# Pressure gauge for hydraulic machines

**Who and why**
- Builders of presses, pumps and power units, and the crews who maintain them, need to see line pressure at the machine.
- The lines pulse and the machines shake, yet the reading must stay steady and trustworthy.

**Product**
- A round dial gauge with a pointer, 0 to 3000 psi, with a second scale in kPa. It works without power.

**Fit**
- Screws upright into a 1/4-18 NPT port (ASME B1.20.1), its only support. Tightened with a spanner.
- 100 mm class; at most 120 mm wide and 55 mm deep.
- At most 1.0 kg, ready for use.

**Performance**
- Error at most 1.6% of span at 20 °C.
- Readable to 50 psi from 1 m.
- No lasting shift after 25% overload.
- One million cycles from zero to full pressure.
- Steady pointer in vibration of 10 to 150 Hz; survives 15 g shocks.
- If a pressure part inside bursts, the window must not break.

**Environment**
- Mineral hydraulic oil in the line; coolant and oil spray outside.
- -20 to 60 °C. IP65 in service.

**Business**
- 60,000 a year.
- Works cost at most $12.
- We are a general instrument maker: die casting, plastics and rubber moulding, presswork, deep drawing, machining, grinding, gear cutting, heading, spring and tube forming, welding, brazing, plating, painting and printing. Suppliers provide castings, electronics, glass, seals and fasteners.

## Design

**What 207 bar leaves to work with**

Full scale is 3000 psi, or 207 bar. With no power allowed, the pressure itself has to move the pointer. A Bourdon tube does this without sliding seals: pressure rounds its flattened section and the bend opens.

At this pressure the tube needs a thick wall, so it opens very little. I take cold-drawn 316, 6 x 4.5 mm with a 0.6 mm wall. I estimate that its bends open by 0.36% at full pressure, at a stress of 358 MPa against a yield of 690. Both figures need testing.

The familiar C shape is the cheapest. In this case it could have a radius of about 40 mm over 250°. If it opens by the same fraction, its tip moves about 0.8 mm. Two link pivots with 0.03 mm of play each would then hide 7.5% of the travel. At the other extreme, a coil that turns the pointer directly needs 270 / 0.0036 = 75,000° of bend, over 200 turns.

So I coil the tube and keep a small gear train. A 90° riser, two and a quarter turns at 16 mm radius and a level 30° make 930° of bend, which opens by about 3.3°. A long straight leg puts the link's pivot 54.4 mm from the coil's axis, so the tip moves 54.4 x 0.0576 = 3.1 mm. The turns are pitched at 7.2 mm, which leaves 1.2 mm between them.

**From 3.1 mm to 270°**

A 270° sweep gives sixty divisions of 50 psi at 4.5° each, 2.6 mm apart on the scale's circle. The link pulls a sector on a 7.9 mm arm, which swings it 22.5°. The sector is cut as part of a 144-tooth wheel and drives a 12-tooth pinion, so 22.5 x 12 = 270°. A 4 mm arm would halve the ratio, but the link's eye, 2.7 mm in radius, would run into the sector's arbor, which is 3.7 mm across there.

The play in the link is 0.06 mm in 3.1, nearly 2% of span, whatever the ratio. That alone breaks the error limit, so a hairspring keeps every joint loaded one way. Its load also makes friction, so it is a 0.1 x 0.4 mm phosphor bronze ribbon, with about 216 mm in its coils. Wound 270° at zero it gives 0.08 N mm, and twice that at full scale.

Tubes vary, so two brass pieces are bent at calibration. A loop in the sector's tail changes the arm and so the span; a bow in the link changes its length and so the linearity. A slot in the sector meets a pillar at 1° of tip swing beyond each end of the scale. The upper stop lies at 4.3 / 3.31 = 1.3 times full pressure, beyond the required overload.

**Shaking, pulses and a burst tube**

Two things shake the pointer, and they need separate answers. Pulses in the oil meet a 0.6 mm hole in a screw at the inlet. That does nothing for vibration through the port, and I estimate the tube's first mode at 120 to 133 Hz dry, inside the required band. A dry gauge would be lighter and cheaper, but it would resonate. I fill the case to 95% with glycerin, which also oils the gears. About 260 ml adds 0.33 kg.

The small hole also limits a burst. Oil at 207 bar passes 0.6 mm at roughly 0.7 x 218 m/s x 0.28 mm² = 43 ml/s. A rubber fill plug in an 11 mm hole on top should blow out at about 0.7 bar, or 1.5 if it sticks. At 1.5 bar the 4 mm window sees about 1.2 x 0.15 x (49 / 4)² = 27 MPa.

**A case that holds liquid for $12**

With 0.56 kg dry and 0.33 kg of glycerin, there is little mass to spare. A zinc casting with a 2 mm wall would weigh about 130 g more than drawn steel, take the gauge to the 1.0 kg limit and still need plating. A plastic case would be light, but its rim would have to hold squeezed rubber for years at up to 60 °C without creeping. I draw the case from 0.8 mm stainless 304, and close it with a 0.6 mm ring crimped behind its flange. A threaded ring could be reopened, but needs threads on two thin shells; the cost aim decides for the crimp.

Cost also decides the socket. Mineral oil allows free-cutting brass, and 22 mm square bar brings its own spanner flats. The socket is turned and threaded, then milled, drilled and tapped in two set-ups. Its pressure bore ends more than 6 mm below the nearest screw hole. The tube is silver brazed 7.5 mm deep: 470 N over 128 mm² is 3.7 MPa in shear.

The case hangs on the socket by three M4 screws from behind, in a pressed-in pad that hides their heads. In a 15 g shock the case, glass and fill push with 85 N. Prying about the pad's lower edge, 36 mm below the centre, puts 85 x 36 / 17 / 2 = 90 N on each upper screw. A moulded bush seals the stem's hole, squeezed by a fifth, and an O-ring lies under each screw head.

**Making the movement**

At 60,000 a year the plates, link, sector, dial and pointer are stamped. Bearing holes and the link's eyes are reamed after stamping, because punched holes are too rough to turn on. Pillars and dial posts are headed from unleaded brass, which can be staked without cracking. The shafts are turned in nickel silver; hobbing cuts the teeth. The pointer's hub is pressed on a smooth seat, so it can be pulled off to reset zero. Glass, O-rings and the case, movement and dial screws are bought.

Depth is a stack: the top turn ends at 34.2 mm from the case's back, the dial's face is at 38.3, the pointer's hub ends at 41.6, the glass spans 42.7 to 46.7 and the ring ends at 49.

**Order of assembly**

The coiled tube is stress relieved at about 400 °C, then brazed to the socket, and its tip piece welded on in a jig that locates the link's pivot. After washing and a leak test, the restrictor and socket seal go in. The hairspring is heat set at about 200 °C before it is crimped into its collet. The movement is built between its plates, screwed to the socket and linked to the tip. The stem is tilted through the case's hole and the case screws are fitted. Calibration comes next, while the tail and link can be reached. Then come dial, pointer, the window in its gasket, the ring, and last the glycerin and plug, with case and glycerin at 40 °C.

**Check against the brief**

- Port: met; the 14 mm stem has room for the 10.2 mm effective thread, and 22 mm flats lie below the case.
- Size: met, 107 mm wide and 49 mm deep.
- Mass: met, about 0.9 kg filled.
- Error: to be tested. I estimate 0.8% from linkage and friction. The case is closed warm, and its slight vacuum at 20 °C adds 0.2 / 207 = 0.1%. The tube's own weight moves the reading by 0.5% for each g.
- Readability: to be tested from 1 m. Without numerals the divisions could be told apart but not read, so every 500 psi and every 5000 kPa has one, about 3.5 mm high, sunk and blackened like the ticks. At 1 m that is 3.5 / 1000 = 0.0035 rad, or 12 minutes of arc, and a normal eye needs 5. The divisions, 2.6 mm apart, span 9 minutes. The glycerin's surface lies close to the 1500 at the top, so the trial needs a filled gauge.
- Overload: to be tested; 358 x 1.25 = 448 MPa is below the drawn tube's yield. But welding and brazing soften its ends, where annealed 316 is only sure to bear about 205 MPa. The stress there must be worked out, and the ends sleeved if they would yield.
- One million cycles: to be tested. I estimate 0.75 of the fatigue limit, or 0.88 with an as-drawn surface. Neither figure covers the tip's weld, a notch in softened steel, which needs its own sum.
- Vibration: to be tested; it depends on the glycerin, which is over ten times thinner at 60 °C than at 20 °C. Its damping when hot must be worked out. If that is too little, the case needs a silicone oil, which thins less but grows more and so needs more air.
- Shock: the case screws are lightly loaded; the movement is to be tested.
- Burst: to be tested, above all the plug's release. The window is toughened, at a little more cost, because 27 MPa is above the roughly 20 MPa that plain glass is trusted with for a short load.
- Temperature: to be tested. The 260 ml of glycerin grows by about 0.05% for each degree, into 14 ml of air. Closed at 20 °C, the case would reach about 0.8 bar at 60 °C and could push its plug out. Closed at 40 °C, the glycerin grows by only 2.6 ml, and the air reaches 1.01 x 14 / 11.4 x 333 / 313 = 1.3 bar absolute, 0.3 above the outside. The plug's release must also be tested at 60 °C, as warm rubber grips less.
- IP65: to be tested. Pricking the plug after mounting would vent the case but leave it unsealed, so the plug stays whole: the 0.3 bar in a hot case is well below its release at about 0.7. At -20 °C the case holds 1.01 x 14 / 21.8 x 253 / 313 = 0.5 bar absolute. That vacuum shifts the reading by only 0.5 / 207 = 0.2%, but the seals must be tested with it. The outside is stainless steel, brass, glass and nitrile rubber, which stand oil and coolant spray.
- Volume: served by presswork, heading and bar work.
- Cost: not costed; the brass socket and crimped ring serve it, but every piece and operation has yet to be priced against the $12.

Other weak spots remain. The plug's neck is only 5% larger than its hole, a light seal, so that it can blow out. This stays open: if no one neck both seals and releases, the case needs a separate blow-out disc. Only the three screws resist someone turning the gauge by its case; the torque they bear must be worked out, and a warning to use the flats added.

design.py (build123d, millimetres) builds the pieces and their assembly, and ends with product, the parts list, where each made piece names the folder of its shop programs. Its other words: bodies: what moves as one, the first standing still; joins: how the copies of a body hold; joints: a tree, each at 0 in the pose drawn; stops: copies that meet at the end of a range; loops: pins that close a linkage; couples: gears, screws, belts and cables; springs: their two ends; order: each copy with the way it comes from, and how far; show: about six seconds of the product at work; stands: false if it is held, hung or bolted down; mounted: what a wall, door or bench holds; yearly: how many are made in a year; spec: the ratings, loads, sizes and flows of such a product; turn: leaves its place by turning.

FILE: design.py
"""Liquid-filled Bourdon tube pressure gauge: 100 mm, 0 to 3000 psi, 1/4 NPT below."""
from math import acos, cos, degrees, pi, radians, tan

from build123d import *

# Within the case, x runs right and y up from the pointer's axis, and z forward from the case's back.
CENTRE_HEIGHT, STEM_Z = 89, 16.5
FULL_PSI, FULL_BAR, SWEEP, ZERO_ANGLE = 3000, 206.8, 270, 225

# Enclosure. Glycerin fills 95% of it, to above the scale, and is not drawn, and rubber is drawn unsqueezed
CASE_R, CASE_BEND, DEPTH = 50.5, 1.2, 49
BEZEL_R, BAND_R, BAND_STEP_Z, BEAD_R = 53.5, 52.7, 40.5, 2.6
OPENING_R, LIP_R, LIP_Z = 46.5, 47.8, 48.3
PLUG_D, PLUG_HEAD, PLUG_Z = 15.5, 1.8, 19
WALL, BEZEL_T, FLANGE_R, FLANGE_BEND, FLANGE_Z = 0.8, 0.6, 52.5, 0.8, 36.5
PAD_W, PAD_L, PAD_R, PAD_BEND = 35, 83, 11, 1.6
GLASS_D, GLASS_T, GLASS_Z, GASKET_EDGE = 102, 4, 42.7, 1.5
GASKET_Z, BACK_SQUEEZE, FRONT_SQUEEZE = 32, 0.6, 0.15  # on each face of the gasket's two legs
STEM_HOLE, SEAL_SQUEEZE, SEAL_CONE, SEAL_EAR = 27, 0.45, 2, 1.5
FILL_HOLE, PLUG_L, PLUG_BORE, PLUG_SQUEEZE, BARB = 11, 4, 8.5, 0.3, 0.3
CASE_SCREWS, CASE_SCREW_HOLE = [(-6, -19), (6, -19), (0, -28.5)], 4.3
CORD, GLAND_D, GLAND_DEPTH = 1.2, 7, 0.9

# Socket, measured up from its end. The thread is 1/4-18 NPT to ASME B1.20.1.
NPT_D, NPT_END_D, NPT_PITCH, NPT_TAPER = 13.72, 13.25, 1.411, 1 / 16
STEM_L, THREAD_L, LEAD_IN = 14, 13, 1.2
FLATS, SHANK_D, SHANK_TOP, CONE_ANGLE = 22, 25, 29.5, 30
NECK_D, GROOVE_D, GROOVE_FROM = 21.8, 20, 36
BLOCK_FROM, SEAT_FROM, BLOCK_TO = 41, 57.5, 75
BORE_D, BORE_L, CROSS_D = 4.2, 51, 2
M4_LENGTH, M3_DEPTH, TAP_ROOM = 9, 6, 2
INLET_D, INLET_L, M5_DEPTH, M5_PITCH = 7, 3, 14, 0.8
RESTRICTOR_D, RESTRICTOR_L, RESTRICTOR_HEAD, RUN_OUT, SLOT = 5, 8, (6.5, 2.5), 1.2, 1
ORIFICE_D, CUP_D, CUP_L = 0.6, 2.5, 7

# Tube, cold-drawn 316 with a yield of 690 MPa. Full pressure stresses it to 358 MPa and opens its bends by 0.36%,
# which lifts the tip 3.2 against the hairspring.
TUBE_W, TUBE_H, TUBE_WALL = 4.5, 6, 0.6
TUBE_Y, TUBE_Z, TUBE_LEG, TUBE_LAP, BRAZE_GAP = -39, 15, 45, 7.5, 0.2
COIL, COIL_R, COIL_ANGLE, COIL_PITCH, LEVEL_ANGLE = Vector(-18, 20), 16, 810, 7.2, 30
CAP_W, CAP_H, FLAG_L, TIP_ARM = 9, 8, 7.5, 7
TIP_SWING, TIP_RANGE = 3.31, (-1, 4.3)

# Movement
MODULE, PINION_TEETH, SECTOR_TEETH, SHIFT, BACKLASH = 0.3, 12, 144, 0.3, 0.02
SEAT_Z, PLATE_T, PLATE_GAP, FRONT_PLATE_Y = 23, 1.5, 8, -21.5
MOVEMENT_SCREWS, MOVEMENT_SCREW_HOLE = [(-6, -26), (6, -26)], 3.4
BEARING_D, PIVOT_D, PIVOT_L, END_PLAY = 2, 1.96, 2, 0.2
SHAFT_SEAT_D, SHAFT_SEAT_L, PILOT_D, ARBOR_D, PINION_FACE = 2.8, 1.2, 2.75, 3.7, 2.8
SECTOR_T, MESH_ANGLE, FAN_FROM, FAN_TEETH = 1.2, 130, -47.5, 29
TAIL_R, TAIL_ANGLE, LOOP_DEPTH, LOOP_INSET, STRAP_W = 7.9, -30, 11, 0.8, 2
STOP_R, STOP_SLOT, SECTOR_RANGE = 13, 4.6, (-6.9, 29.5)
PILLAR_D, PILLAR_TENON, POST_D, POST_TENON = 4, 2.5, 5, 3.6
LINK_T, EYE_R, EYE_HOLE, LINK_PLAY = 0.8, 2.7, 3, 0.03
RIVET_HEAD, RIVET_TENON, LINK_SCREW_HEAD, LINK_SCREW_L = (4.2, 0.7), 1.6, (4.2, 1.3), 2.5
M2_PITCH, FINE_SLOT, FINE_SLOT_DEPTH = 0.4, 0.4, 0.6
COLLET_D, COLLET_L, COLLET_GRIP = 4.8, 3, 0.9
HAIR_T, HAIR_H, HAIR_R, HAIR_STEP, HAIR_ARCS, HAIR_BEND, WIND_UP = 0.1, 0.4, 3.5, 0.3, 13, 0.4, 270
FORK_Y, FORK_W, FORK_SLOT, FORK_DEPTH = -8.5, 4.4, 1.2, 4.4
TIGHT, EDGE, STAKE_H = 0.05, 0.2, 0.6  # knurled press fits, broken edges and staked heads

# Display
DIAL_D, DIAL_Z, DIAL_SCREWS = 87.5, 37.3, [(-4.6, -15.5), (4.6, -15.5)]
PSI_R, PSI_TICKS, KPA_R, KPA_TICKS = 33.1, 60, 31.5, 41
PSI_PITCH, KPA_PITCH = SWEEP / PSI_TICKS, SWEEP * 500 / (100 * FULL_BAR)
TICK_SHORT, TICK_MID, TICK_LONG = 2.7, 4.2, 5.5
LINE_THIN, LINE_BOLD, ENGRAVED, ZERO_BAND = 0.35, 0.8, 0.3, 6
PSI_TEXT_R, KPA_TEXT_R, TEXT_SIZE, UNITS = 41, 22.8, 4.9, [("psi", -35), ("kPa", -26)]
POINTER_L, POINTER_TAIL, POINTER_BOSS, POINTER_Z = 39, 16.7, 4.2, 40.5
HUB_D, HUB_HEAD, HUB_BORE, SHAFT_END_D, DIAL_SCREW_HEAD = 6, 0.7, 1.2, 0.9, (3.8, 1.2)
DIAL_T, DIAL_HOLE, DIAL_SCREW_HOLE, DIAL_SINK, POINTER_T = 1, 4, 2.4, 3.2, 0.4
HUB_TENON, SLEEVE_D, SLEEVE_L, HUB_TIGHT = 3.6, 2, 1.8, 0.03


def polar(r, angle):
    return Vector(r, 0).rotate(Axis.Z, angle)


CONE_TOP = SHANK_TOP + (SHANK_D - NECK_D) / 2 / tan(radians(CONE_ANGLE))
TUBE_X = TUBE_LAP - FLATS / 2
COIL_RISE = COIL_PITCH * COIL_ANGLE / 360
LEG_Z, LEG_ANGLE = TUBE_Z + COIL_RISE, 90 - (COIL_ANGLE + LEVEL_ANGLE) % 360
COIL_END = COIL + polar(COIL_R, LEG_ANGLE + 90)
TIP = COIL_END + polar(TUBE_LEG + TIP_ARM, LEG_ANGLE)
CAP_ROOT = (0, TIP_ARM - 2 * PLATE_T)
PIVOT = -polar(MODULE * (PINION_TEETH + SECTOR_TEETH) / 2, MESH_ANGLE)
TAIL = PIVOT + polar(TAIL_R, TAIL_ANGLE)
HAIR_RADII = [HAIR_R + HAIR_STEP * i for i in range(HAIR_ARCS)]
HAIR_START, FORK = Vector(COLLET_D / 2 - COLLET_GRIP, 0), Vector(-HAIR_RADII[-1], FORK_Y)
PILLARS = [Vector(-13.5, -12.5), PIVOT + polar(STOP_R, MESH_ANGLE)]
PAD_DEPTH = STEM_Z - FLATS / 2 - WALL
GAP_Z = SEAT_Z + PLATE_T
FRONT_Z = GAP_Z + PLATE_GAP
SHAFT_Z = GAP_Z + END_PLAY - PIVOT_L
FLAG_Z = LEG_Z - CAP_H / 2 - 2 * PLATE_T
LINK_Z = FLAG_Z + PLATE_T + END_PLAY
SECTOR_Z = LINK_Z + LINK_T + END_PLAY
PINION_Z = SECTOR_Z + (SECTOR_T - PINION_FACE) / 2
COLLET_Z = PINION_Z + PINION_FACE
HAIR_Z = COLLET_Z + SHAFT_SEAT_L + HAIR_H / 2
SLEEVE_Z, HUB_TOP = POINTER_Z - STAKE_H - SLEEVE_L, POINTER_Z + POINTER_T + HUB_HEAD

# The stem as (diameter, height); the shafts as (diameter, length) from the back
STEM = [(NPT_END_D - 2 * LEAD_IN, 0), (NPT_END_D + NPT_TAPER * LEAD_IN, LEAD_IN), (NPT_D, (NPT_D - NPT_END_D) / NPT_TAPER),
        (NPT_D, STEM_L), (SHANK_D - 1, STEM_L), (SHANK_D, STEM_L + 0.3), (SHANK_D, SHANK_TOP), (NECK_D, CONE_TOP),
        (NECK_D, GROOVE_FROM), (GROOVE_D, GROOVE_FROM), (GROOVE_D, BLOCK_FROM)]
KNURLED, LINK_SHOULDER = (SHAFT_SEAT_D + TIGHT, SHAFT_SEAT_L), (EYE_HOLE - LINK_PLAY, LINK_T + 2 * END_PLAY)
ARBOR_STEPS = [(PIVOT_D, PIVOT_L), (ARBOR_D, SECTOR_Z - GAP_Z - END_PLAY),
               KNURLED, (PILOT_D, FRONT_Z - END_PLAY - SECTOR_Z - SHAFT_SEAT_L), (PIVOT_D, PIVOT_L)]
PINION_STEPS = [(PIVOT_D, PIVOT_L), (PILOT_D, PINION_Z - GAP_Z - END_PLAY), (MODULE * (PINION_TEETH + 2 + 2 * SHIFT), PINION_FACE),
                KNURLED, (PILOT_D, FRONT_Z - END_PLAY - COLLET_Z - SHAFT_SEAT_L), (PIVOT_D, SLEEVE_Z - FRONT_Z + END_PLAY),
                (HUB_BORE + HUB_TIGHT, SLEEVE_L)]
TAPER_L = HUB_TOP - SLEEVE_Z - SLEEVE_L


def stepped(*steps, start=0):
    """A round body along z, from (diameter, length) steps."""
    with BuildPart() as body:
        for d, length in steps:
            with BuildSketch(Plane.XY.offset(start)):
                Circle(d / 2)
            extrude(amount=length)
            start += length
    return body.part


def ends(body):
    rims = body.edges().filter_by(GeomType.CIRCLE).group_by(Axis.Z)
    return rims[0] + rims[-1]


def tenon(hole, grip, staked, bore=0):
    """Steps of a tenon, from its end to its shoulder: staked over a sheet, or still straight."""
    steps, loose = [(hole + 0.9, STAKE_H), (hole, grip)], hole - 0.1
    metal = sum((d**2 - bore**2) * length for d, length in steps)
    return steps if staked else [(loose, metal / (loose**2 - bore**2))]


def on_tenon(tail, *steps):
    """A round body that stands on z = 0, with its tenon below."""
    return stepped(*tail, *steps, start=-sum(length for _, length in tail))


def lug(outline):
    """A lug as thick as the plates. It leaves the x axis along y and bends up, at an inside radius of one thickness."""
    with BuildPart() as body:
        with BuildSketch(Plane.XZ):
            Rectangle(outline.bounding_box().size.X, PLATE_T, align=(Align.CENTER, Align.MIN))
        revolve(axis=Axis((0, 0, 2 * PLATE_T), (1, 0, 0)), revolution_arc=90)
        with BuildSketch(Plane.XZ.offset(-2 * PLATE_T)), Locations((0, 2 * PLATE_T)):
            add(outline)
        extrude(amount=PLATE_T)
    return body.part


def drilled(d, depth):
    """The room that a 140 degree drill leaves below z = 0."""
    with BuildPart() as room:
        with BuildSketch(Plane.XZ):
            Polygon((0, 0), (0, -depth - d / 2 * tan(radians(20))), (d / 2, -depth), (d / 2, 0))
        revolve()
    return room.part


def drawn(thickness, corners, radii):
    """A round shell of sheet, whose outside runs through the corners."""
    with BuildPart() as shell:
        with BuildSketch(Plane.XZ):
            with BuildLine():
                FilletPolyline(corners, radius=radii)
                offset(amount=thickness, side=Side.LEFT)
            make_face()
        revolve()
    return shell.part


def tooth_gap(teeth, shift):
    """One gap of a 20 degree involute gear, on the x axis."""
    pitch_r = MODULE * teeth / 2
    base, root, tip = pitch_r * cos(radians(20)), pitch_r + (shift - 1.25) * MODULE, pitch_r + (shift + 1.1) * MODULE

    def involute(r):
        return tan(acos(base / r)) - acos(base / r)

    half = (pi / 2 - 2 * shift * tan(radians(20)) + BACKLASH / MODULE) / teeth - involute(pitch_r)
    foot = [polar(root, degrees(half))] if root < base else []
    with BuildSketch() as gap:
        with BuildLine():
            flank = ThreePointArc([polar(r, degrees(half + involute(r))) for r in (max(base, root), tip - MODULE, tip)])
            Polyline(flank @ 1, (tip + MODULE, 0))
            Polyline(flank @ 0, *foot, (root, 0))
            mirror(about=Plane.XZ)
        make_face()
    return gap.sketch


def make_socket():
    seat = Plane((0, STEM_Z - SEAT_Z, CENTRE_HEIGHT), x_dir=(1, 0, 0), z_dir=(0, -1, 0))
    side = Plane((-FLATS / 2, 0, CENTRE_HEIGHT + TUBE_Y), x_dir=(0, 1, 0), z_dir=(-1, 0, 0))
    with BuildPart() as socket:
        with BuildSketch(Plane.XZ):
            Polygon((0, 0), *[(d / 2, z) for d, z in STEM], (FLATS, BLOCK_FROM), (FLATS, BLOCK_TO), (0, BLOCK_TO))
        revolve()
        Box(FLATS, FLATS, 2 * BLOCK_TO, mode=Mode.INTERSECT)
        with BuildSketch(seat):  # the movement lies in this step and is squared by its wall
            Rectangle(FLATS, 2 * (CENTRE_HEIGHT - SEAT_FROM))
        extrude(amount=FLATS, mode=Mode.SUBTRACT)
        with Locations(Plane.YX):
            add(drilled(BORE_D, BORE_L), mode=Mode.SUBTRACT)
            CounterBoreHole(RESTRICTOR_D / 2, INLET_D / 2, INLET_L, M5_DEPTH)
        with BuildSketch(side), Locations((STEM_Z - TUBE_Z, 0)):
            SlotOverall(TUBE_H + BRAZE_GAP, TUBE_W + BRAZE_GAP)
        extrude(amount=-TUBE_LAP, mode=Mode.SUBTRACT)
        with Locations(side):
            Hole(CROSS_D / 2, FLATS / 2)
        with Locations(seat), Locations(CASE_SCREWS):  # M4 at the back, relieved from the front
            Hole(4 / 2, FLATS)
            add(drilled(BORE_D, SEAT_Z - PAD_DEPTH - WALL - M4_LENGTH), mode=Mode.SUBTRACT)
        with Locations(seat), Locations(MOVEMENT_SCREWS):
            Hole(3 / 2, M3_DEPTH)
            add(drilled(2.5, M3_DEPTH + TAP_ROOM), mode=Mode.SUBTRACT)
    return socket.part


def make_restrictor(finished=True):  # an M5 throttle screw, tightened onto its head with thread locker
    neck = RESTRICTOR_D - 0.65 * M5_PITCH
    with BuildPart() as restrictor:
        add(on_tenon([(RESTRICTOR_D if finished else neck, RESTRICTOR_L - RUN_OUT), (neck, RUN_OUT)], RESTRICTOR_HEAD))
        fillet(ends(restrictor), EDGE)
        if finished:
            with Locations((0, 0, RESTRICTOR_HEAD[1])):
                Box(INLET_D, SLOT, 2 * SLOT, mode=Mode.SUBTRACT)
            with Locations(Plane.YX.offset(RESTRICTOR_L)):
                add(drilled(CUP_D, CUP_L), mode=Mode.SUBTRACT)
            Hole(ORIFICE_D / 2)
    return restrictor.part


def make_bourdon_tube():  # a flat oval, coiled; the coil's end is wound without pitch, so that the leg lies level with the dial
    with BuildSketch() as section:
        SlotOverall(TUBE_H, TUBE_W)
        offset(amount=-TUBE_WALL, mode=Mode.SUBTRACT)
    riser = FilletPolyline((TUBE_X, TUBE_Y), (COIL.X - COIL_R, TUBE_Y), COIL - (COIL_R, 0), radius=COIL_R)
    coil = Pos(COIL) * Rot(Z=180) * Edge.make_helix(COIL_PITCH, COIL_RISE, COIL_R, lefthand=True)
    level = Pos(Z=COIL_RISE) * CenterArc(COIL, COIL_R, (180 - COIL_ANGLE) % 360, -LEVEL_ANGLE)
    leg = PolarLine(level @ 1, TUBE_LEG, LEG_ANGLE)
    with BuildPart() as tube:
        for path in (riser, coil, level, leg):
            with BuildSketch(Plane(path @ 0, x_dir=(0, 0, 1), z_dir=(path % 0).project_to_plane(Plane.XY))):
                add(section.sketch)
            sweep(path=path, is_frenet=path is coil)
    return tube.part


def cap():
    with BuildSketch() as outline:
        Rectangle(CAP_W, CAP_H, align=(Align.CENTER, Align.MIN))
        fillet(outline.vertices().group_by(Axis.Y)[-1], 1)
    return outline.sketch


def make_tip_piece(with_lug=True):  # an angle, whose lug shuts the tube and whose flag is tapped M2 for the link
    with BuildPart() as tip:
        with BuildSketch() as flag, Locations(CAP_ROOT):
            Rectangle(CAP_W, FLAG_L, align=(Align.CENTER, Align.MAX))
            fillet(flag.vertices().group_by(Axis.Y)[0], 3)
        extrude(amount=PLATE_T)
        if with_lug:
            with Locations(CAP_ROOT):
                add(lug(cap()))
            Hole(2 / 2)
    return tip.part


def plate(bottom, fixings, fixing_d):
    with BuildPart() as body:
        with BuildSketch() as outline:
            Polygon((-17.5, bottom), (18.5, bottom), (18.5, -12), (3, 4), (-3.3, 4), (-3.3, FORK_Y), (-17.5, FORK_Y))
            fillet(outline.vertices().sort_by_distance(FORK)[1:], 3)
        extrude(amount=PLATE_T)
        for places, d in (([(0, 0), PIVOT], BEARING_D), (PILLARS, PILLAR_TENON), (fixings, fixing_d)):
            with Locations(places):
                Hole(d / 2)
    return body.part


def fork(pinched):
    """Two prongs: open, or pinched onto the hairspring's tail until they meet over it."""
    top = COLLET_Z + COLLET_L - SEAT_Z - 2 * PLATE_T
    lean = (FORK_SLOT - HAIR_T) / 2 if pinched else 0
    side = [(0, top - FORK_DEPTH), (lean, top - FORK_DEPTH / 2), (lean, top)]
    with BuildSketch() as outline:
        Polygon((0, 0), (FORK_W / 2, 0), *[(FORK_W / 2 - x, y) for x, y in side], *[(FORK_SLOT / 2 - x, y) for x, y in side[::-1]], side[0])
        mirror(about=Plane.YZ)
        if pinched:
            with Locations((0, top)):
                Rectangle(HAIR_T, COLLET_L - SHAFT_SEAT_L - HAIR_H, align=(Align.CENTER, Align.MAX))
    return outline.sketch


def make_back_plate(with_lug=True, pinched=True):
    with BuildPart() as back:
        add(plate(SEAT_FROM - CENTRE_HEIGHT, MOVEMENT_SCREWS, MOVEMENT_SCREW_HOLE))
        if with_lug:
            with Locations(FORK):
                add(lug(fork(pinched)))
    return back.part


def make_front_plate():
    return plate(FRONT_PLATE_Y, DIAL_SCREWS, POST_TENON)


def make_pillar(staked=True):  # the second one stops the sector
    tail = tenon(PILLAR_TENON, PLATE_T, staked)
    with BuildPart() as pillar:
        add(on_tenon(tail, (PILLAR_D, PLATE_GAP), *tail[::-1]))
        fillet(ends(pillar), EDGE)
    return pillar.part


def make_dial_post(staked=True):  # tapped M2
    with BuildPart() as post:
        add(on_tenon(tenon(POST_TENON, PLATE_T, staked, bore=2), (POST_D, DIAL_Z - FRONT_Z - PLATE_T)))
        fillet(ends(post), EDGE)
        Hole(2 / 2)
    return post.part


def make_link_rivet(staked=True):  # the link turns on its shoulder
    with BuildPart() as rivet:
        add(on_tenon(tenon(RIVET_TENON, SECTOR_T, staked), LINK_SHOULDER, RIVET_HEAD))
        chamfer(ends(rivet), EDGE)
    return rivet.part


def make_link_screw(finished=True, shoulder=LINK_SHOULDER):  # M2, tightened onto its shoulder with thread locker
    neck = 2 - 0.65 * M2_PITCH
    with BuildPart() as screw:
        add(on_tenon([(2 if finished else neck, LINK_SCREW_L - M2_PITCH), (neck, M2_PITCH)], shoulder, LINK_SCREW_HEAD))
        fillet(ends(screw), EDGE)
        if finished:
            with Locations((0, 0, shoulder[1] + LINK_SCREW_HEAD[1])):
                Box(2 * EYE_R, FINE_SLOT, 2 * FINE_SLOT_DEPTH, mode=Mode.SUBTRACT)
    return screw.part


def make_link():  # its eyes are reamed, and its bow is opened or closed to set linearity
    length = (TIP - TAIL).length
    with BuildPart() as link:
        with BuildSketch() as outline:
            Rectangle(length, STRAP_W)
            SlotOverall(9.2, 4.6, rotation=90)
            with GridLocations(length, 0, 2, 1):
                Circle(EYE_R)
            fillet(outline.vertices().filter_by_position(Axis.Y, -STRAP_W, STRAP_W), 0.8)
            SlotOverall(6.6, 2, rotation=90, mode=Mode.SUBTRACT)
        extrude(amount=LINK_T)
        with GridLocations(length, 0, 2, 1):
            Hole(EYE_HOLE / 2)
    return link.part

def make_sector(toothed=True):  # at zero its x axis points at the pinion
    fan, slack = FAN_TEETH * 360 / SECTOR_TEETH, degrees((STOP_SLOT - PILLAR_D) / 2 / STOP_R)
    with BuildSketch() as tail:  # the loop is squeezed or opened to set the span
        with BuildLine():
            FilletPolyline((0, 0), (LOOP_INSET, -LOOP_DEPTH), (TAIL_R - LOOP_INSET, -LOOP_DEPTH), (TAIL_R, 0), radius=2.8)
        trace(line_width=STRAP_W)
        with Locations((TAIL_R, 0)):
            Circle(EYE_R)
    with BuildPart() as sector:
        with BuildSketch():
            with BuildLine():
                rim = CenterArc((0, 0), MODULE * (SECTOR_TEETH / 2 + 1 - SHIFT), FAN_FROM, fan)
                Polyline(rim @ 1, (0, 0), rim @ 0)
            make_face()
            Circle(3.2)
            add(tail.sketch, rotation=TAIL_ANGLE - MESH_ANGLE)
            offset(amount=0.8)
            offset(amount=-0.8)  # inside corners R0.8
            with BuildLine(mode=Mode.PRIVATE):  # the ends of this slot meet a pillar well beyond the scale
                swing = CenterArc((0, 0), STOP_R, slack - SECTOR_RANGE[1], SECTOR_RANGE[1] - SECTOR_RANGE[0] - 2 * slack)
            SlotArc(swing, STOP_SLOT, mode=Mode.SUBTRACT)
            if toothed:
                with PolarLocations(0, FAN_TEETH + 1, FAN_FROM, fan, endpoint=True):
                    add(tooth_gap(SECTOR_TEETH, -SHIFT), mode=Mode.SUBTRACT)
        extrude(amount=SECTOR_T)
        Hole(SHAFT_SEAT_D / 2)
        if toothed:
            chamfer(sector.edges().sort_by_distance((0, 0, -1))[0], EDGE)
        with Locations(polar(TAIL_R, TAIL_ANGLE - MESH_ANGLE)):
            Hole(RIVET_TENON / 2)
    return sector.part


def make_arbor():  # a plain pilot leads the sector onto its knurl
    with BuildPart() as arbor:
        add(stepped(*ARBOR_STEPS))
        chamfer(ends(arbor), EDGE)
    return arbor.part


def make_pinion_shaft():  # a plain pilot leads the collet onto its knurl
    with BuildPart() as shaft:
        add(stepped(*PINION_STEPS))
        chamfer(ends(shaft)[0], EDGE)
        with Locations((0, 0, HUB_TOP - SHAFT_Z - TAPER_L / 2)):
            Cone((HUB_BORE + HUB_TIGHT) / 2, SHAFT_END_D / 2, TAPER_L)
        with BuildSketch(Plane.XY.offset(PINION_Z - SHAFT_Z)), PolarLocations(0, PINION_TEETH, 180 / PINION_TEETH):
            add(tooth_gap(PINION_TEETH, SHIFT))
        extrude(amount=PINION_FACE, mode=Mode.SUBTRACT)
    return shaft.part

def make_collet(crimped=True):  # its slot lies beyond the knurl, and one side of it is crimped over the hairspring
    with BuildPart() as collet:
        add(stepped((COLLET_D, COLLET_L)))
        fillet(ends(collet), EDGE)
        open_slot = (FINE_SLOT, COLLET_L)
        with Locations((0, 0, SHAFT_SEAT_L)):
            for slot, side in ((open_slot, Align.MAX), ((HAIR_T, HAIR_H) if crimped else open_slot, Align.MIN)):
                Box(COLLET_D, *slot, align=(side, Align.CENTER, Align.MIN), mode=Mode.SUBTRACT)
        Hole(SHAFT_SEAT_D / 2)
        chamfer(collet.edges().sort_by_distance((0, 0, -1))[0], EDGE)
    return collet.part


def make_hairspring():  # wound up to 0.08 N mm at zero, and to twice that at full pressure
    with BuildPart() as spring:
        with BuildSketch():
            with BuildLine():
                tab = Line(HAIR_START, (HAIR_R - HAIR_BEND, 0))
                JernArc(tab @ 1, tab % 1, HAIR_BEND, 90)
                for i, r in enumerate(HAIR_RADII):
                    arc = CenterArc((HAIR_STEP * (i % 2), HAIR_BEND), r, 180 * i, 180)
                Line(arc @ 1, FORK)
            trace(line_width=HAIR_T)
        extrude(amount=HAIR_H / 2, both=True)
    return spring.part


def make_dial(engraved=True):  # its ticks and numerals are sunk as well as blackened
    with BuildPart() as dial:
        add(stepped((DIAL_D, DIAL_T)))
        Hole(DIAL_HOLE / 2)
        with Locations(DIAL_SCREWS):
            Hole(DIAL_SCREW_HOLE / 2)
        if engraved:
            with Locations(Plane.XY.offset(DIAL_T)), Locations(DIAL_SCREWS):
                CounterSinkHole(DIAL_SCREW_HOLE / 2, DIAL_SINK / 2, counter_sink_angle=90)
            with BuildSketch(Plane.XY.offset(DIAL_T)):  # psi ticks point outward, kPa ticks inward
                for r, count, pitch, way in ((PSI_R, PSI_TICKS, PSI_PITCH, 1), (KPA_R, KPA_TICKS, KPA_PITCH, -1)):
                    with BuildLine():
                        CenterArc((0, 0), r, ZERO_ANGLE, -count * pitch)
                    trace(line_width=LINE_THIN)
                    for i in range(1, count + 1):
                        angle, length = ZERO_ANGLE - i * pitch, TICK_SHORT if i % 2 else TICK_MID if i % 10 else TICK_LONG
                        with Locations(polar(r + way * length / 2, angle)):
                            Rectangle(length, LINE_THIN if i % 10 else LINE_BOLD, rotation=angle)
                with BuildLine():
                    CenterArc((0, 0), (PSI_R + KPA_R) / 2, ZERO_ANGLE + ZERO_BAND / 2, -ZERO_BAND)
                trace(line_width=PSI_R - KPA_R)
                for r, count, pitch, step in ((PSI_TEXT_R, PSI_TICKS, PSI_PITCH, 50), (KPA_TEXT_R, KPA_TICKS, KPA_PITCH, 500)):
                    for i in range(0, count + 1, 10):  # numerals follow the circle; the lowest are turned over, to be read from below
                        angle = ZERO_ANGLE - i * pitch
                        with Locations(polar(r, angle)):
                            Text(str(i * step), TEXT_SIZE, align=(Align.CENTER, Align.CENTER),
                                 rotation=angle - 90 if 0 <= angle <= 180 else angle + 90)
                for unit, y in UNITS:
                    with Locations((0, y)):
                        Text(unit, TEXT_SIZE, align=(Align.CENTER, Align.CENTER))
            extrude(amount=-ENGRAVED, mode=Mode.SUBTRACT)
    return dial.part


def make_pointer():  # its tail balances the blade
    with BuildPart() as pointer:
        with BuildSketch() as outline:
            with BuildLine():
                blade = Polyline((POINTER_L, 0), (POINTER_L, 0.3), (22, 0.7), (-3, 1.7))
                flare = ThreePointArc(blade @ 1, (-8.5, 2.9), (-15.8, 6.4))
                TangentArc((-POINTER_TAIL, 0), flare @ 1, tangent=(0, 1))
                mirror(about=Plane.XZ)
            make_face()
            corners = outline.vertices().sort_by(Axis.Y)
            fillet([corners[0], corners[-1]], 1.8)
            Circle(POINTER_BOSS)
        extrude(amount=POINTER_T)
        Hole(HUB_TENON / 2)
    return pointer.part


def hub_tail(staked):
    """The sleeve, and the tenon that a hollow punch stakes round it."""
    steps = tenon(HUB_TENON, POINTER_T, staked, bore=SLEEVE_D)
    return [(SLEEVE_D, POINTER_Z + POINTER_T - SLEEVE_Z - sum(length for _, length in steps)), *steps]


def make_pointer_hub(staked=True):  # only its thin sleeve grips, and goes on to the shaft's shoulder with 100 N
    with BuildPart() as hub:
        add(on_tenon(hub_tail(staked), (HUB_D, HUB_HEAD)))
        chamfer(ends(hub), EDGE)
        Hole(HUB_BORE / 2)
    return hub.part


def case_cup(flange_r):
    with BuildPart() as cup:
        add(drawn(WALL, [(0, 0), (CASE_R, 0), (CASE_R, FLANGE_Z), (flange_r, FLANGE_Z)], [CASE_BEND + WALL, FLANGE_BEND]))
        for z, mode in ((WALL, Mode.ADD), (0, Mode.SUBTRACT)):  # a drawn pad meets the socket and stiffens the back
            grow = z * tan(radians(45 / 2))
            with BuildSketch(Plane.XY.offset(z)):
                RectangleRounded(PAD_W + 2 * grow, PAD_L + 2 * grow, PAD_R + grow)
            extrude(amount=PAD_DEPTH, taper=45, mode=mode)
            for level, radius in ((z, PAD_BEND + WALL - z), (z + PAD_DEPTH, PAD_BEND + z)):
                edges = cup.edges().filter_by_position(Axis.Z, level - 0.01, level + 0.01)
                fillet(edges.filter_by(lambda edge: not edge.is_closed), radius)
    return cup.part


def make_case():
    with BuildPart() as case:
        add(case_cup(FLANGE_R))
        for y, z, d in ((-CASE_R, STEM_Z, STEM_HOLE), (CASE_R, PLUG_Z, FILL_HOLE)):
            with Locations(Plane((0, y, z), z_dir=(0, y, 0))):
                Hole(d / 2, CASE_R - PAD_L / 2)
        with Locations(CASE_SCREWS):
            Hole(CASE_SCREW_HOLE / 2)
    return case.part


def bezel_cup(skirt, opening_r=OPENING_R):
    face = [(BEZEL_R, BAND_STEP_Z - 1), (BAND_R, BAND_STEP_Z + 1), (BAND_R, DEPTH), (LIP_R + 1.1, DEPTH), (LIP_R, LIP_Z), (opening_r, LIP_Z)]
    return drawn(BEZEL_T, skirt + face, [2 * BEZEL_T] * (len(skirt) - 1) + [2.5, 2.5, BEAD_R, 2.5, 1])


def make_bezel():  # its skirt is crimped behind the case's flange
    return bezel_cup([(CASE_R + FLANGE_BEND, FLANGE_Z - BEZEL_T), (BEZEL_R, FLANGE_Z - BEZEL_T)])


def make_window_gasket():  # a channel round the glass, squeezed by a fifth between bezel and case
    seat, front = Vector(CASE_R - WALL + BACK_SQUEEZE, FLANGE_Z + WALL - BACK_SQUEEZE), LIP_Z - BEZEL_T + FRONT_SQUEEZE
    bore, rim = OPENING_R - 0.2, BAND_R - BEZEL_T
    with BuildPart() as gasket:
        with BuildSketch(Plane.XZ) as section:
            Polygon((bore + 1.2, GASKET_Z), (seat.X - 0.8, GASKET_Z), (seat.X, GASKET_Z + 1.5), seat,
                    (rim, seat.Y), (rim, front), (bore, front), (bore, GLASS_Z))
            for corner, radius in ((seat, FLANGE_BEND + WALL - BACK_SQUEEZE), ((rim, front), GASKET_EDGE)):
                fillet(section.vertices().sort_by_distance(corner)[0], radius)
        revolve()
        add(stepped((GLASS_D, GLASS_T - BACK_SQUEEZE - FRONT_SQUEEZE), start=GLASS_Z + BACK_SQUEEZE), mode=Mode.SUBTRACT)
    return gasket.part


def make_socket_seal():  # a bush between two shoulders of the socket; its cone enters the case's hole, which squeezes it by a fifth
    bore, rim, top = GROOVE_D / 2 - SEAL_SQUEEZE, STEM_HOLE / 2 + SEAL_SQUEEZE, BLOCK_FROM - GROOVE_FROM + SEAL_EAR
    with BuildPart() as seal:
        with BuildSketch(Plane.XZ):
            Polygon((bore, 0), (rim - SEAL_CONE * tan(radians(CONE_ANGLE)), 0), (rim, SEAL_CONE), (rim, top), (bore, top))
        revolve()
        with Locations((0, 0, top)):  # two ears key it to the socket's block, and follow the case's wall up
            Box(FLATS, 2 * STEM_HOLE, 2 * SEAL_EAR, mode=Mode.SUBTRACT)
    return seal.part


def make_fill_plug():  # stays whole in service; if the tube bursts, it blows out at about 0.7 bar
    neck = FILL_HOLE / 2 + PLUG_SQUEEZE
    with BuildPart() as plug:
        add(stepped((PLUG_D, PLUG_HEAD)))
        fillet(ends(plug)[-1], 0.7)
        with BuildSketch(Plane.XZ):  # a hollow neck, which seals however it is turned; its barb has a ramp both ways
            Polygon((0, -PLUG_L), (neck - 0.5, -PLUG_L), (neck + BARB, -PLUG_L / 2), (neck, -1), (neck, 0), (0, 0))
        revolve()
        add(stepped((PLUG_BORE, PLUG_L + 0.4), start=-PLUG_L), mode=Mode.SUBTRACT)
    return plug.part


def make_window():
    return stepped((GLASS_D, GLASS_T))


def make_o_ring():  # under the head of each case screw, squeezed by a quarter
    with BuildPart() as ring:
        Torus((4 + CORD) / 2, CORD / 2)
    return ring.part


def make_screw(d, length, head_d, head_l, sealing=False):
    with BuildPart() as screw:
        add(stepped((head_d, head_l)))
        fillet(ends(screw)[-1], head_l / 2)
        if sealing:
            add(stepped((GLAND_D, GLAND_DEPTH)), mode=Mode.SUBTRACT)
        add(stepped((d, length + head_l), start=-length))
        with BuildSketch(Plane.XY.offset(head_l)):
            Rectangle(d, d / 5)
            Rectangle(d / 5, d)
        extrude(amount=-head_l / 2, mode=Mode.SUBTRACT)
    return screw.part


def make_dial_screw():  # ISO 2009 M2 x 5; z = 0 is the dial's face
    head_d, head_l = DIAL_SCREW_HEAD
    top = head_l - (DIAL_SINK - 2) / 2
    with BuildPart() as screw:
        with BuildSketch(Plane.XZ):
            Polygon((0, top - 5), (1, top - 5), (1, top - head_l), (head_d / 2, (head_d - DIAL_SINK) / 2), (head_d / 2, top), (0, top))
        revolve()
        with Locations((0, 0, top)):
            Box(2 * head_d, 0.6, 1, mode=Mode.SUBTRACT)
    return screw.part


def at(place=(0, 0), z=0, turn=0):
    """From the case's frame to the product's."""
    return Location((0, STEM_Z - z, CENTRE_HEIGHT), (90, 0, 0)) * Pos(Vector(place)) * Rot(Z=turn)


if __name__ == "__main__":
    pillar, post, o_ring = make_pillar(), make_dial_post(), make_o_ring()
    case_screw, movement_screw, dial_screw = make_screw(4, 8, 8, 3.1, sealing=True), make_screw(3, 6, 5.6, 2.4), make_dial_screw()
    assembly = Compound(children=[
        Location() * make_socket(),  # Socket-1
        Pos(Z=INLET_L) * Rot(X=180) * make_restrictor(),  # Restrictor-1
        at(z=TUBE_Z) * make_bourdon_tube(),  # Bourdon tube-1
        at(TIP, FLAG_Z, LEG_ANGLE + 90) * make_tip_piece(),  # Tip piece-1
        at((TIP + TAIL) / 2, LINK_Z, (TIP - TAIL).get_angle(Vector(1, 0))) * make_link(),  # Link-1
        at(TIP, FLAG_Z + PLATE_T) * make_link_screw(),  # Link screw-1
        at(TAIL, SECTOR_Z) * Rot(X=180) * make_link_rivet(),  # Link rivet-1
        at(z=SEAT_Z) * make_back_plate(),  # Back plate-1
        at(z=FRONT_Z) * make_front_plate(),  # Front plate-1
        *[at(p, GAP_Z) * pillar for p in PILLARS],  # Pillar
        *[at(p, GAP_Z) * movement_screw for p in MOVEMENT_SCREWS],  # Movement screw
        at(PIVOT, SECTOR_Z, MESH_ANGLE) * make_sector(),  # Sector-1
        at(PIVOT, SHAFT_Z) * make_arbor(),  # Arbor-1
        at(z=SHAFT_Z, turn=MESH_ANGLE - 180) * make_pinion_shaft(),  # Pinion shaft-1
        at(z=COLLET_Z) * make_collet(),  # Collet-1
        at(z=HAIR_Z) * make_hairspring(),  # Hairspring-1
        *[at(p, FRONT_Z + PLATE_T) * post for p in DIAL_SCREWS],  # Dial post
        at(z=DIAL_Z) * make_dial(),  # Dial-1
        *[at(p, DIAL_Z + DIAL_T, turn) * dial_screw for p, turn in zip(DIAL_SCREWS, (5, 45))],  # Dial screw
        at(z=POINTER_Z, turn=ZERO_ANGLE) * make_pointer(),  # Pointer-1
        at(z=POINTER_Z + POINTER_T) * make_pointer_hub(),  # Pointer hub-1
        at() * make_case(),  # Case-1
        *[at(p, PAD_DEPTH) * Rot(X=180) * case_screw for p in CASE_SCREWS],  # Case screw
        *[at(p, PAD_DEPTH - GLAND_DEPTH / 2) * o_ring for p in CASE_SCREWS],  # O-ring
        Pos(Z=GROOVE_FROM) * make_socket_seal(),  # Socket seal-1
        at((0, CASE_R), PLUG_Z) * Rot(X=-90) * make_fill_plug(),  # Fill plug-1
        at() * make_window_gasket(),  # Window gasket-1
        at(z=GLASS_Z) * make_window(),  # Window-1
        at() * make_bezel(),  # Bezel-1
    ])

FRONT, BACK, UP, DOWN, LEFT = [0, -1, 0], [0, 1, 0], [0, 0, 1], [0, 0, -1], [-1, 0, 0]
STAINLESS = {"material": "stainless steel 304", "finish": "stainless steel"}
TILT, TILT_ARM = 20, 20  # the works lean forward while the stem goes through the case, and sink as they swing upright


def made(name, material, finish, **more):
    return {name: {"folder": name.lower().replace(" ", "_"), "material": material, "finish": finish, **more}}


def thread(male, d, pitch, start, end):
    return [{"male": male, "d": d, "pitch": pitch, "from": [0, 0, start], "to": [0, 0, end]}]


def hinge(name, on, place, **more):
    return {"name": name, "type": "hinge", "on": on, "moves": name, "at": at(place, SECTOR_Z).position, "axis": FRONT, **more}


def put(*copies, way=FRONT, travel=20):
    return {"put": list(copies), "from": way, "travel": travel}


def in_leg(distance):
    return at(COIL_END + polar(distance, LEG_ANGLE), LEG_Z).position


product = {
    "name": f"Liquid-filled pressure gauge, 0 to {FULL_PSI} psi",
    "yearly": 60000,
    "pieces": {
        **made("Socket", "brass C360", "brass", threads=thread(False, RESTRICTOR_D, M5_PITCH, INLET_L, M5_DEPTH)),
        **made("Restrictor", "brass C260", "brass", threads=thread(True, RESTRICTOR_D, M5_PITCH, -RUN_OUT, -RESTRICTOR_L)),
        **made("Bourdon tube", "stainless steel 316", "stainless steel", flexible=True),
        **made("Tip piece", "stainless steel 316", "stainless steel", threads=thread(False, 2, M2_PITCH, 0, PLATE_T)),
        **made("Link", "brass C260", "brass"),
        **made("Link rivet", "nickel silver", "nickel", set=True),
        **made("Link screw", "nickel silver", "nickel", threads=thread(True, 2, M2_PITCH, -M2_PITCH, -LINK_SCREW_L)),
        **made("Back plate", "brass C260", "brass", set=True),
        **made("Front plate", "brass C260", "brass"),
        **made("Pillar", "brass C260", "brass", set=True),
        **made("Sector", "brass C260", "brass"),
        **made("Arbor", "nickel silver", "nickel"),
        **made("Pinion shaft", "nickel silver", "nickel"),
        **made("Collet", "brass C260", "brass", set=True),
        **made("Hairspring", "phosphor bronze", "bronze", flexible=True),
        **made("Dial post", "brass C260", "brass", set=True),
        **made("Dial", "aluminium 5052-H32", "white paint", inside="black paint"),
        **made("Pointer", "aluminium 5052-H32", "black paint"),
        **made("Pointer hub", "aluminium 6061-T4", "aluminium", set=True),
        **made("Case", "stainless steel 304", "polished stainless steel"),
        **made("Bezel", "stainless steel 304", "polished stainless steel", set=True),
        **made("Window gasket", "rubber NBR", "black rubber"),
        **made("Socket seal", "rubber NBR", "black rubber"),
        **made("Fill plug", "rubber NBR", "black rubber"),
        "Window": {"bought": f"toughened glass disc {GLASS_D} x {GLASS_T}", "material": "glass", "finish": "clear", "grams": 82},
        "Dial screw": {"bought": "ISO2009 M2x5 slotted countersunk screw with locking patch", **STAINLESS, "threads": thread(True, 2, M2_PITCH, -0.6, -4.4)},
        "Movement screw": {"bought": "ISO7045 M3x6 with locking patch"},
        "Case screw": {"bought": "ISO7045 M4x8 sealing screw, grooved for an O-ring, with locking patch", **STAINLESS},
        "O-ring": {"bought": f"ORING 4x{CORD}", "material": "rubber NBR"},
    },
    "bodies": {
        "frame": ["Socket-1"],
        "tip": ["Tip piece-1", "Link screw-1"],
        "link": ["Link-1"],
        "sector": ["Sector-1", "Arbor-1", "Link rivet-1"],
        "pointer": ["Pinion shaft-1", "Collet-1", "Hairspring-1", "Pointer hub-1", "Pointer-1"],  # only the hairspring's inner end turns
    },
    "joins": [
        ["Bourdon tube-1", "Socket-1", "solder"],  # silver braze, with cooled jaws on the tube
        # TIG all round, in a jig that pins the flag's hole 0.2 true to the movement's seat; the tube's end may lie 1.5 to either side on the lug
        ["Bourdon tube-1", "Tip piece-1", "weld"],
        ["Arbor-1", "Sector-1", "press"], ["Pinion shaft-1", "Collet-1", "press"],  # on knurls
        ["Pinion shaft-1", "Pointer hub-1", "press"],  # smooth, so that it can be pulled to reset zero
        ["Hairspring-1", "Collet-1", "crimp"],  # its tail is pinched in the back plate's fork
        *[[f"Pillar-{i}", sheet, "stake"] for i in (1, 2) for sheet in ("Back plate-1", "Front plate-1")],
        *[[f"Dial post-{i}", "Front plate-1", "stake"] for i in (1, 2)],
        ["Link rivet-1", "Sector-1", "stake"], ["Pointer hub-1", "Pointer-1", "stake"],
        ["Bezel-1", "Case-1", "crimp"], ["Fill plug-1", "Case-1", "snap"], ["Socket seal-1", "Socket-1", "snap"],
    ],

    "joints": [
        hinge("tip", "frame", COIL, range=TIP_RANGE, flexes="Bourdon tube-1", holds_by="load"),
        hinge("link", "tip", TIP),
        hinge("sector", "frame", PIVOT),
        hinge("pointer", "frame", (0, 0)),
    ],
    "stops": [{"joint": "tip", "at": end, "between": ["Sector-1", "Pillar-2"]} for end in TIP_RANGE],
    "loops": [{"between": ["link", "sector"], "at": at(TAIL, SECTOR_Z).position, "axis": FRONT}],
    "couples": [{"follows": "pointer", "drive": "sector", "ratio": -SECTOR_TEETH / PINION_TEETH, "between": ["Pinion shaft-1", "Sector-1"]}],
    "springs": [
        {"copy": "Bourdon tube-1", "from": ["frame", at((TUBE_X, TUBE_Y), TUBE_Z).position], "to": ["tip", in_leg(TUBE_LEG)]},
        {"copy": "Hairspring-1", "from": ["frame", at(FORK + (0, PLATE_T), HAIR_Z).position], "to": ["pointer", at(HAIR_START, HAIR_Z).position]},
    ],
    "order": [
        {"group": "hairspring", "steps": [put("Collet-1"), put("Hairspring-1")]},
        {"group": "pinion", "steps": [put("Pinion shaft-1"), put("@hairspring")]},
        {"group": "sector", "steps": [put("Sector-1"), *[put(copy, way=BACK) for copy in ("Link-1", "Link rivet-1", "Arbor-1")]]},
        {"group": "front", "steps": [put("Front plate-1"), put("Dial post-1", "Dial post-2")]},
        {"group": "movement", "steps": [
            put("Back plate-1"), put("Pillar-1", "Pillar-2"), put("@sector"),
            put("@pinion"),  # the hairspring's tail drops into the fork and is pinched; the pinion is lifted, wound up and lowered into mesh
            put("@front")]},
        {"group": "works", "steps": [
            put("Socket-1"), put("Bourdon tube-1", way=LEFT), put("Tip piece-1", way=in_leg(1) - in_leg(0)), put("Restrictor-1", way=DOWN),
            put("Socket seal-1", way=DOWN, travel=45), put("@movement"), put("Movement screw-1", "Movement screw-2"), put("Link screw-1")]},
        *[{"group": f"screw {i}", "steps": [put(f"Case screw-{i}"), put(f"O-ring-{i}")]} for i in (1, 2, 3)],
        {"group": "pointer", "steps": [put("Pointer-1"), put("Pointer hub-1")]},
        {"group": "window", "steps": [put("Window-1"), put("Window gasket-1", way=BACK)]},  # stretched round the glass
        put("Case-1"),
        {"put": ["@works"], "turn": {"at": [0, -TILT_ARM, BLOCK_FROM - 1 - TILT_ARM * tan(radians(TILT / 2))], "axis": [1, 0, 0], "angle": TILT},
         "path": [Vector(0, 0, 45).rotate(Axis.X, TILT), [0, -DEPTH, 0]]},
        put("@screw 1", "@screw 2", "@screw 3", way=BACK),
        put("Dial-1"), put("Dial screw-1", "Dial screw-2"), put("@pointer"),  # after span and linearity are set
        put("@window"), put("Bezel-1"),
        put("Fill plug-1", way=UP),  # after filling with glycerin, while case and glycerin are warm
    ],
    "show": [{"move": {"tip": TIP_SWING * psi / FULL_PSI}, "seconds": 1.5} for psi in (1500, FULL_PSI, 2000, 0)],
    "stands": False,
    "mounted": ["Socket-1"],
    "spec": {
        "ip": 65,
        "mates": [["Socket-1", "1/4 NPT"]],
        "work": [{"drive": "tip", "by": "fluid", "out": "pointer", "travel": SWEEP}],
        "loads": [{"in": "Bourdon tube-1", "bar": FULL_BAR},
                  {"on": "Bezel-1", "newtons": 85, "way": BACK, "at": at(z=DEPTH).position}],  # the filled case in a shock of 15 g, to EN 837-1
        "flows": [{"of": "oil", "bar": FULL_BAR, "in": [0, 0, 0.5], "out": in_leg(TUBE_LEG - 1), "bore": ORIFICE_D}],
    },
}
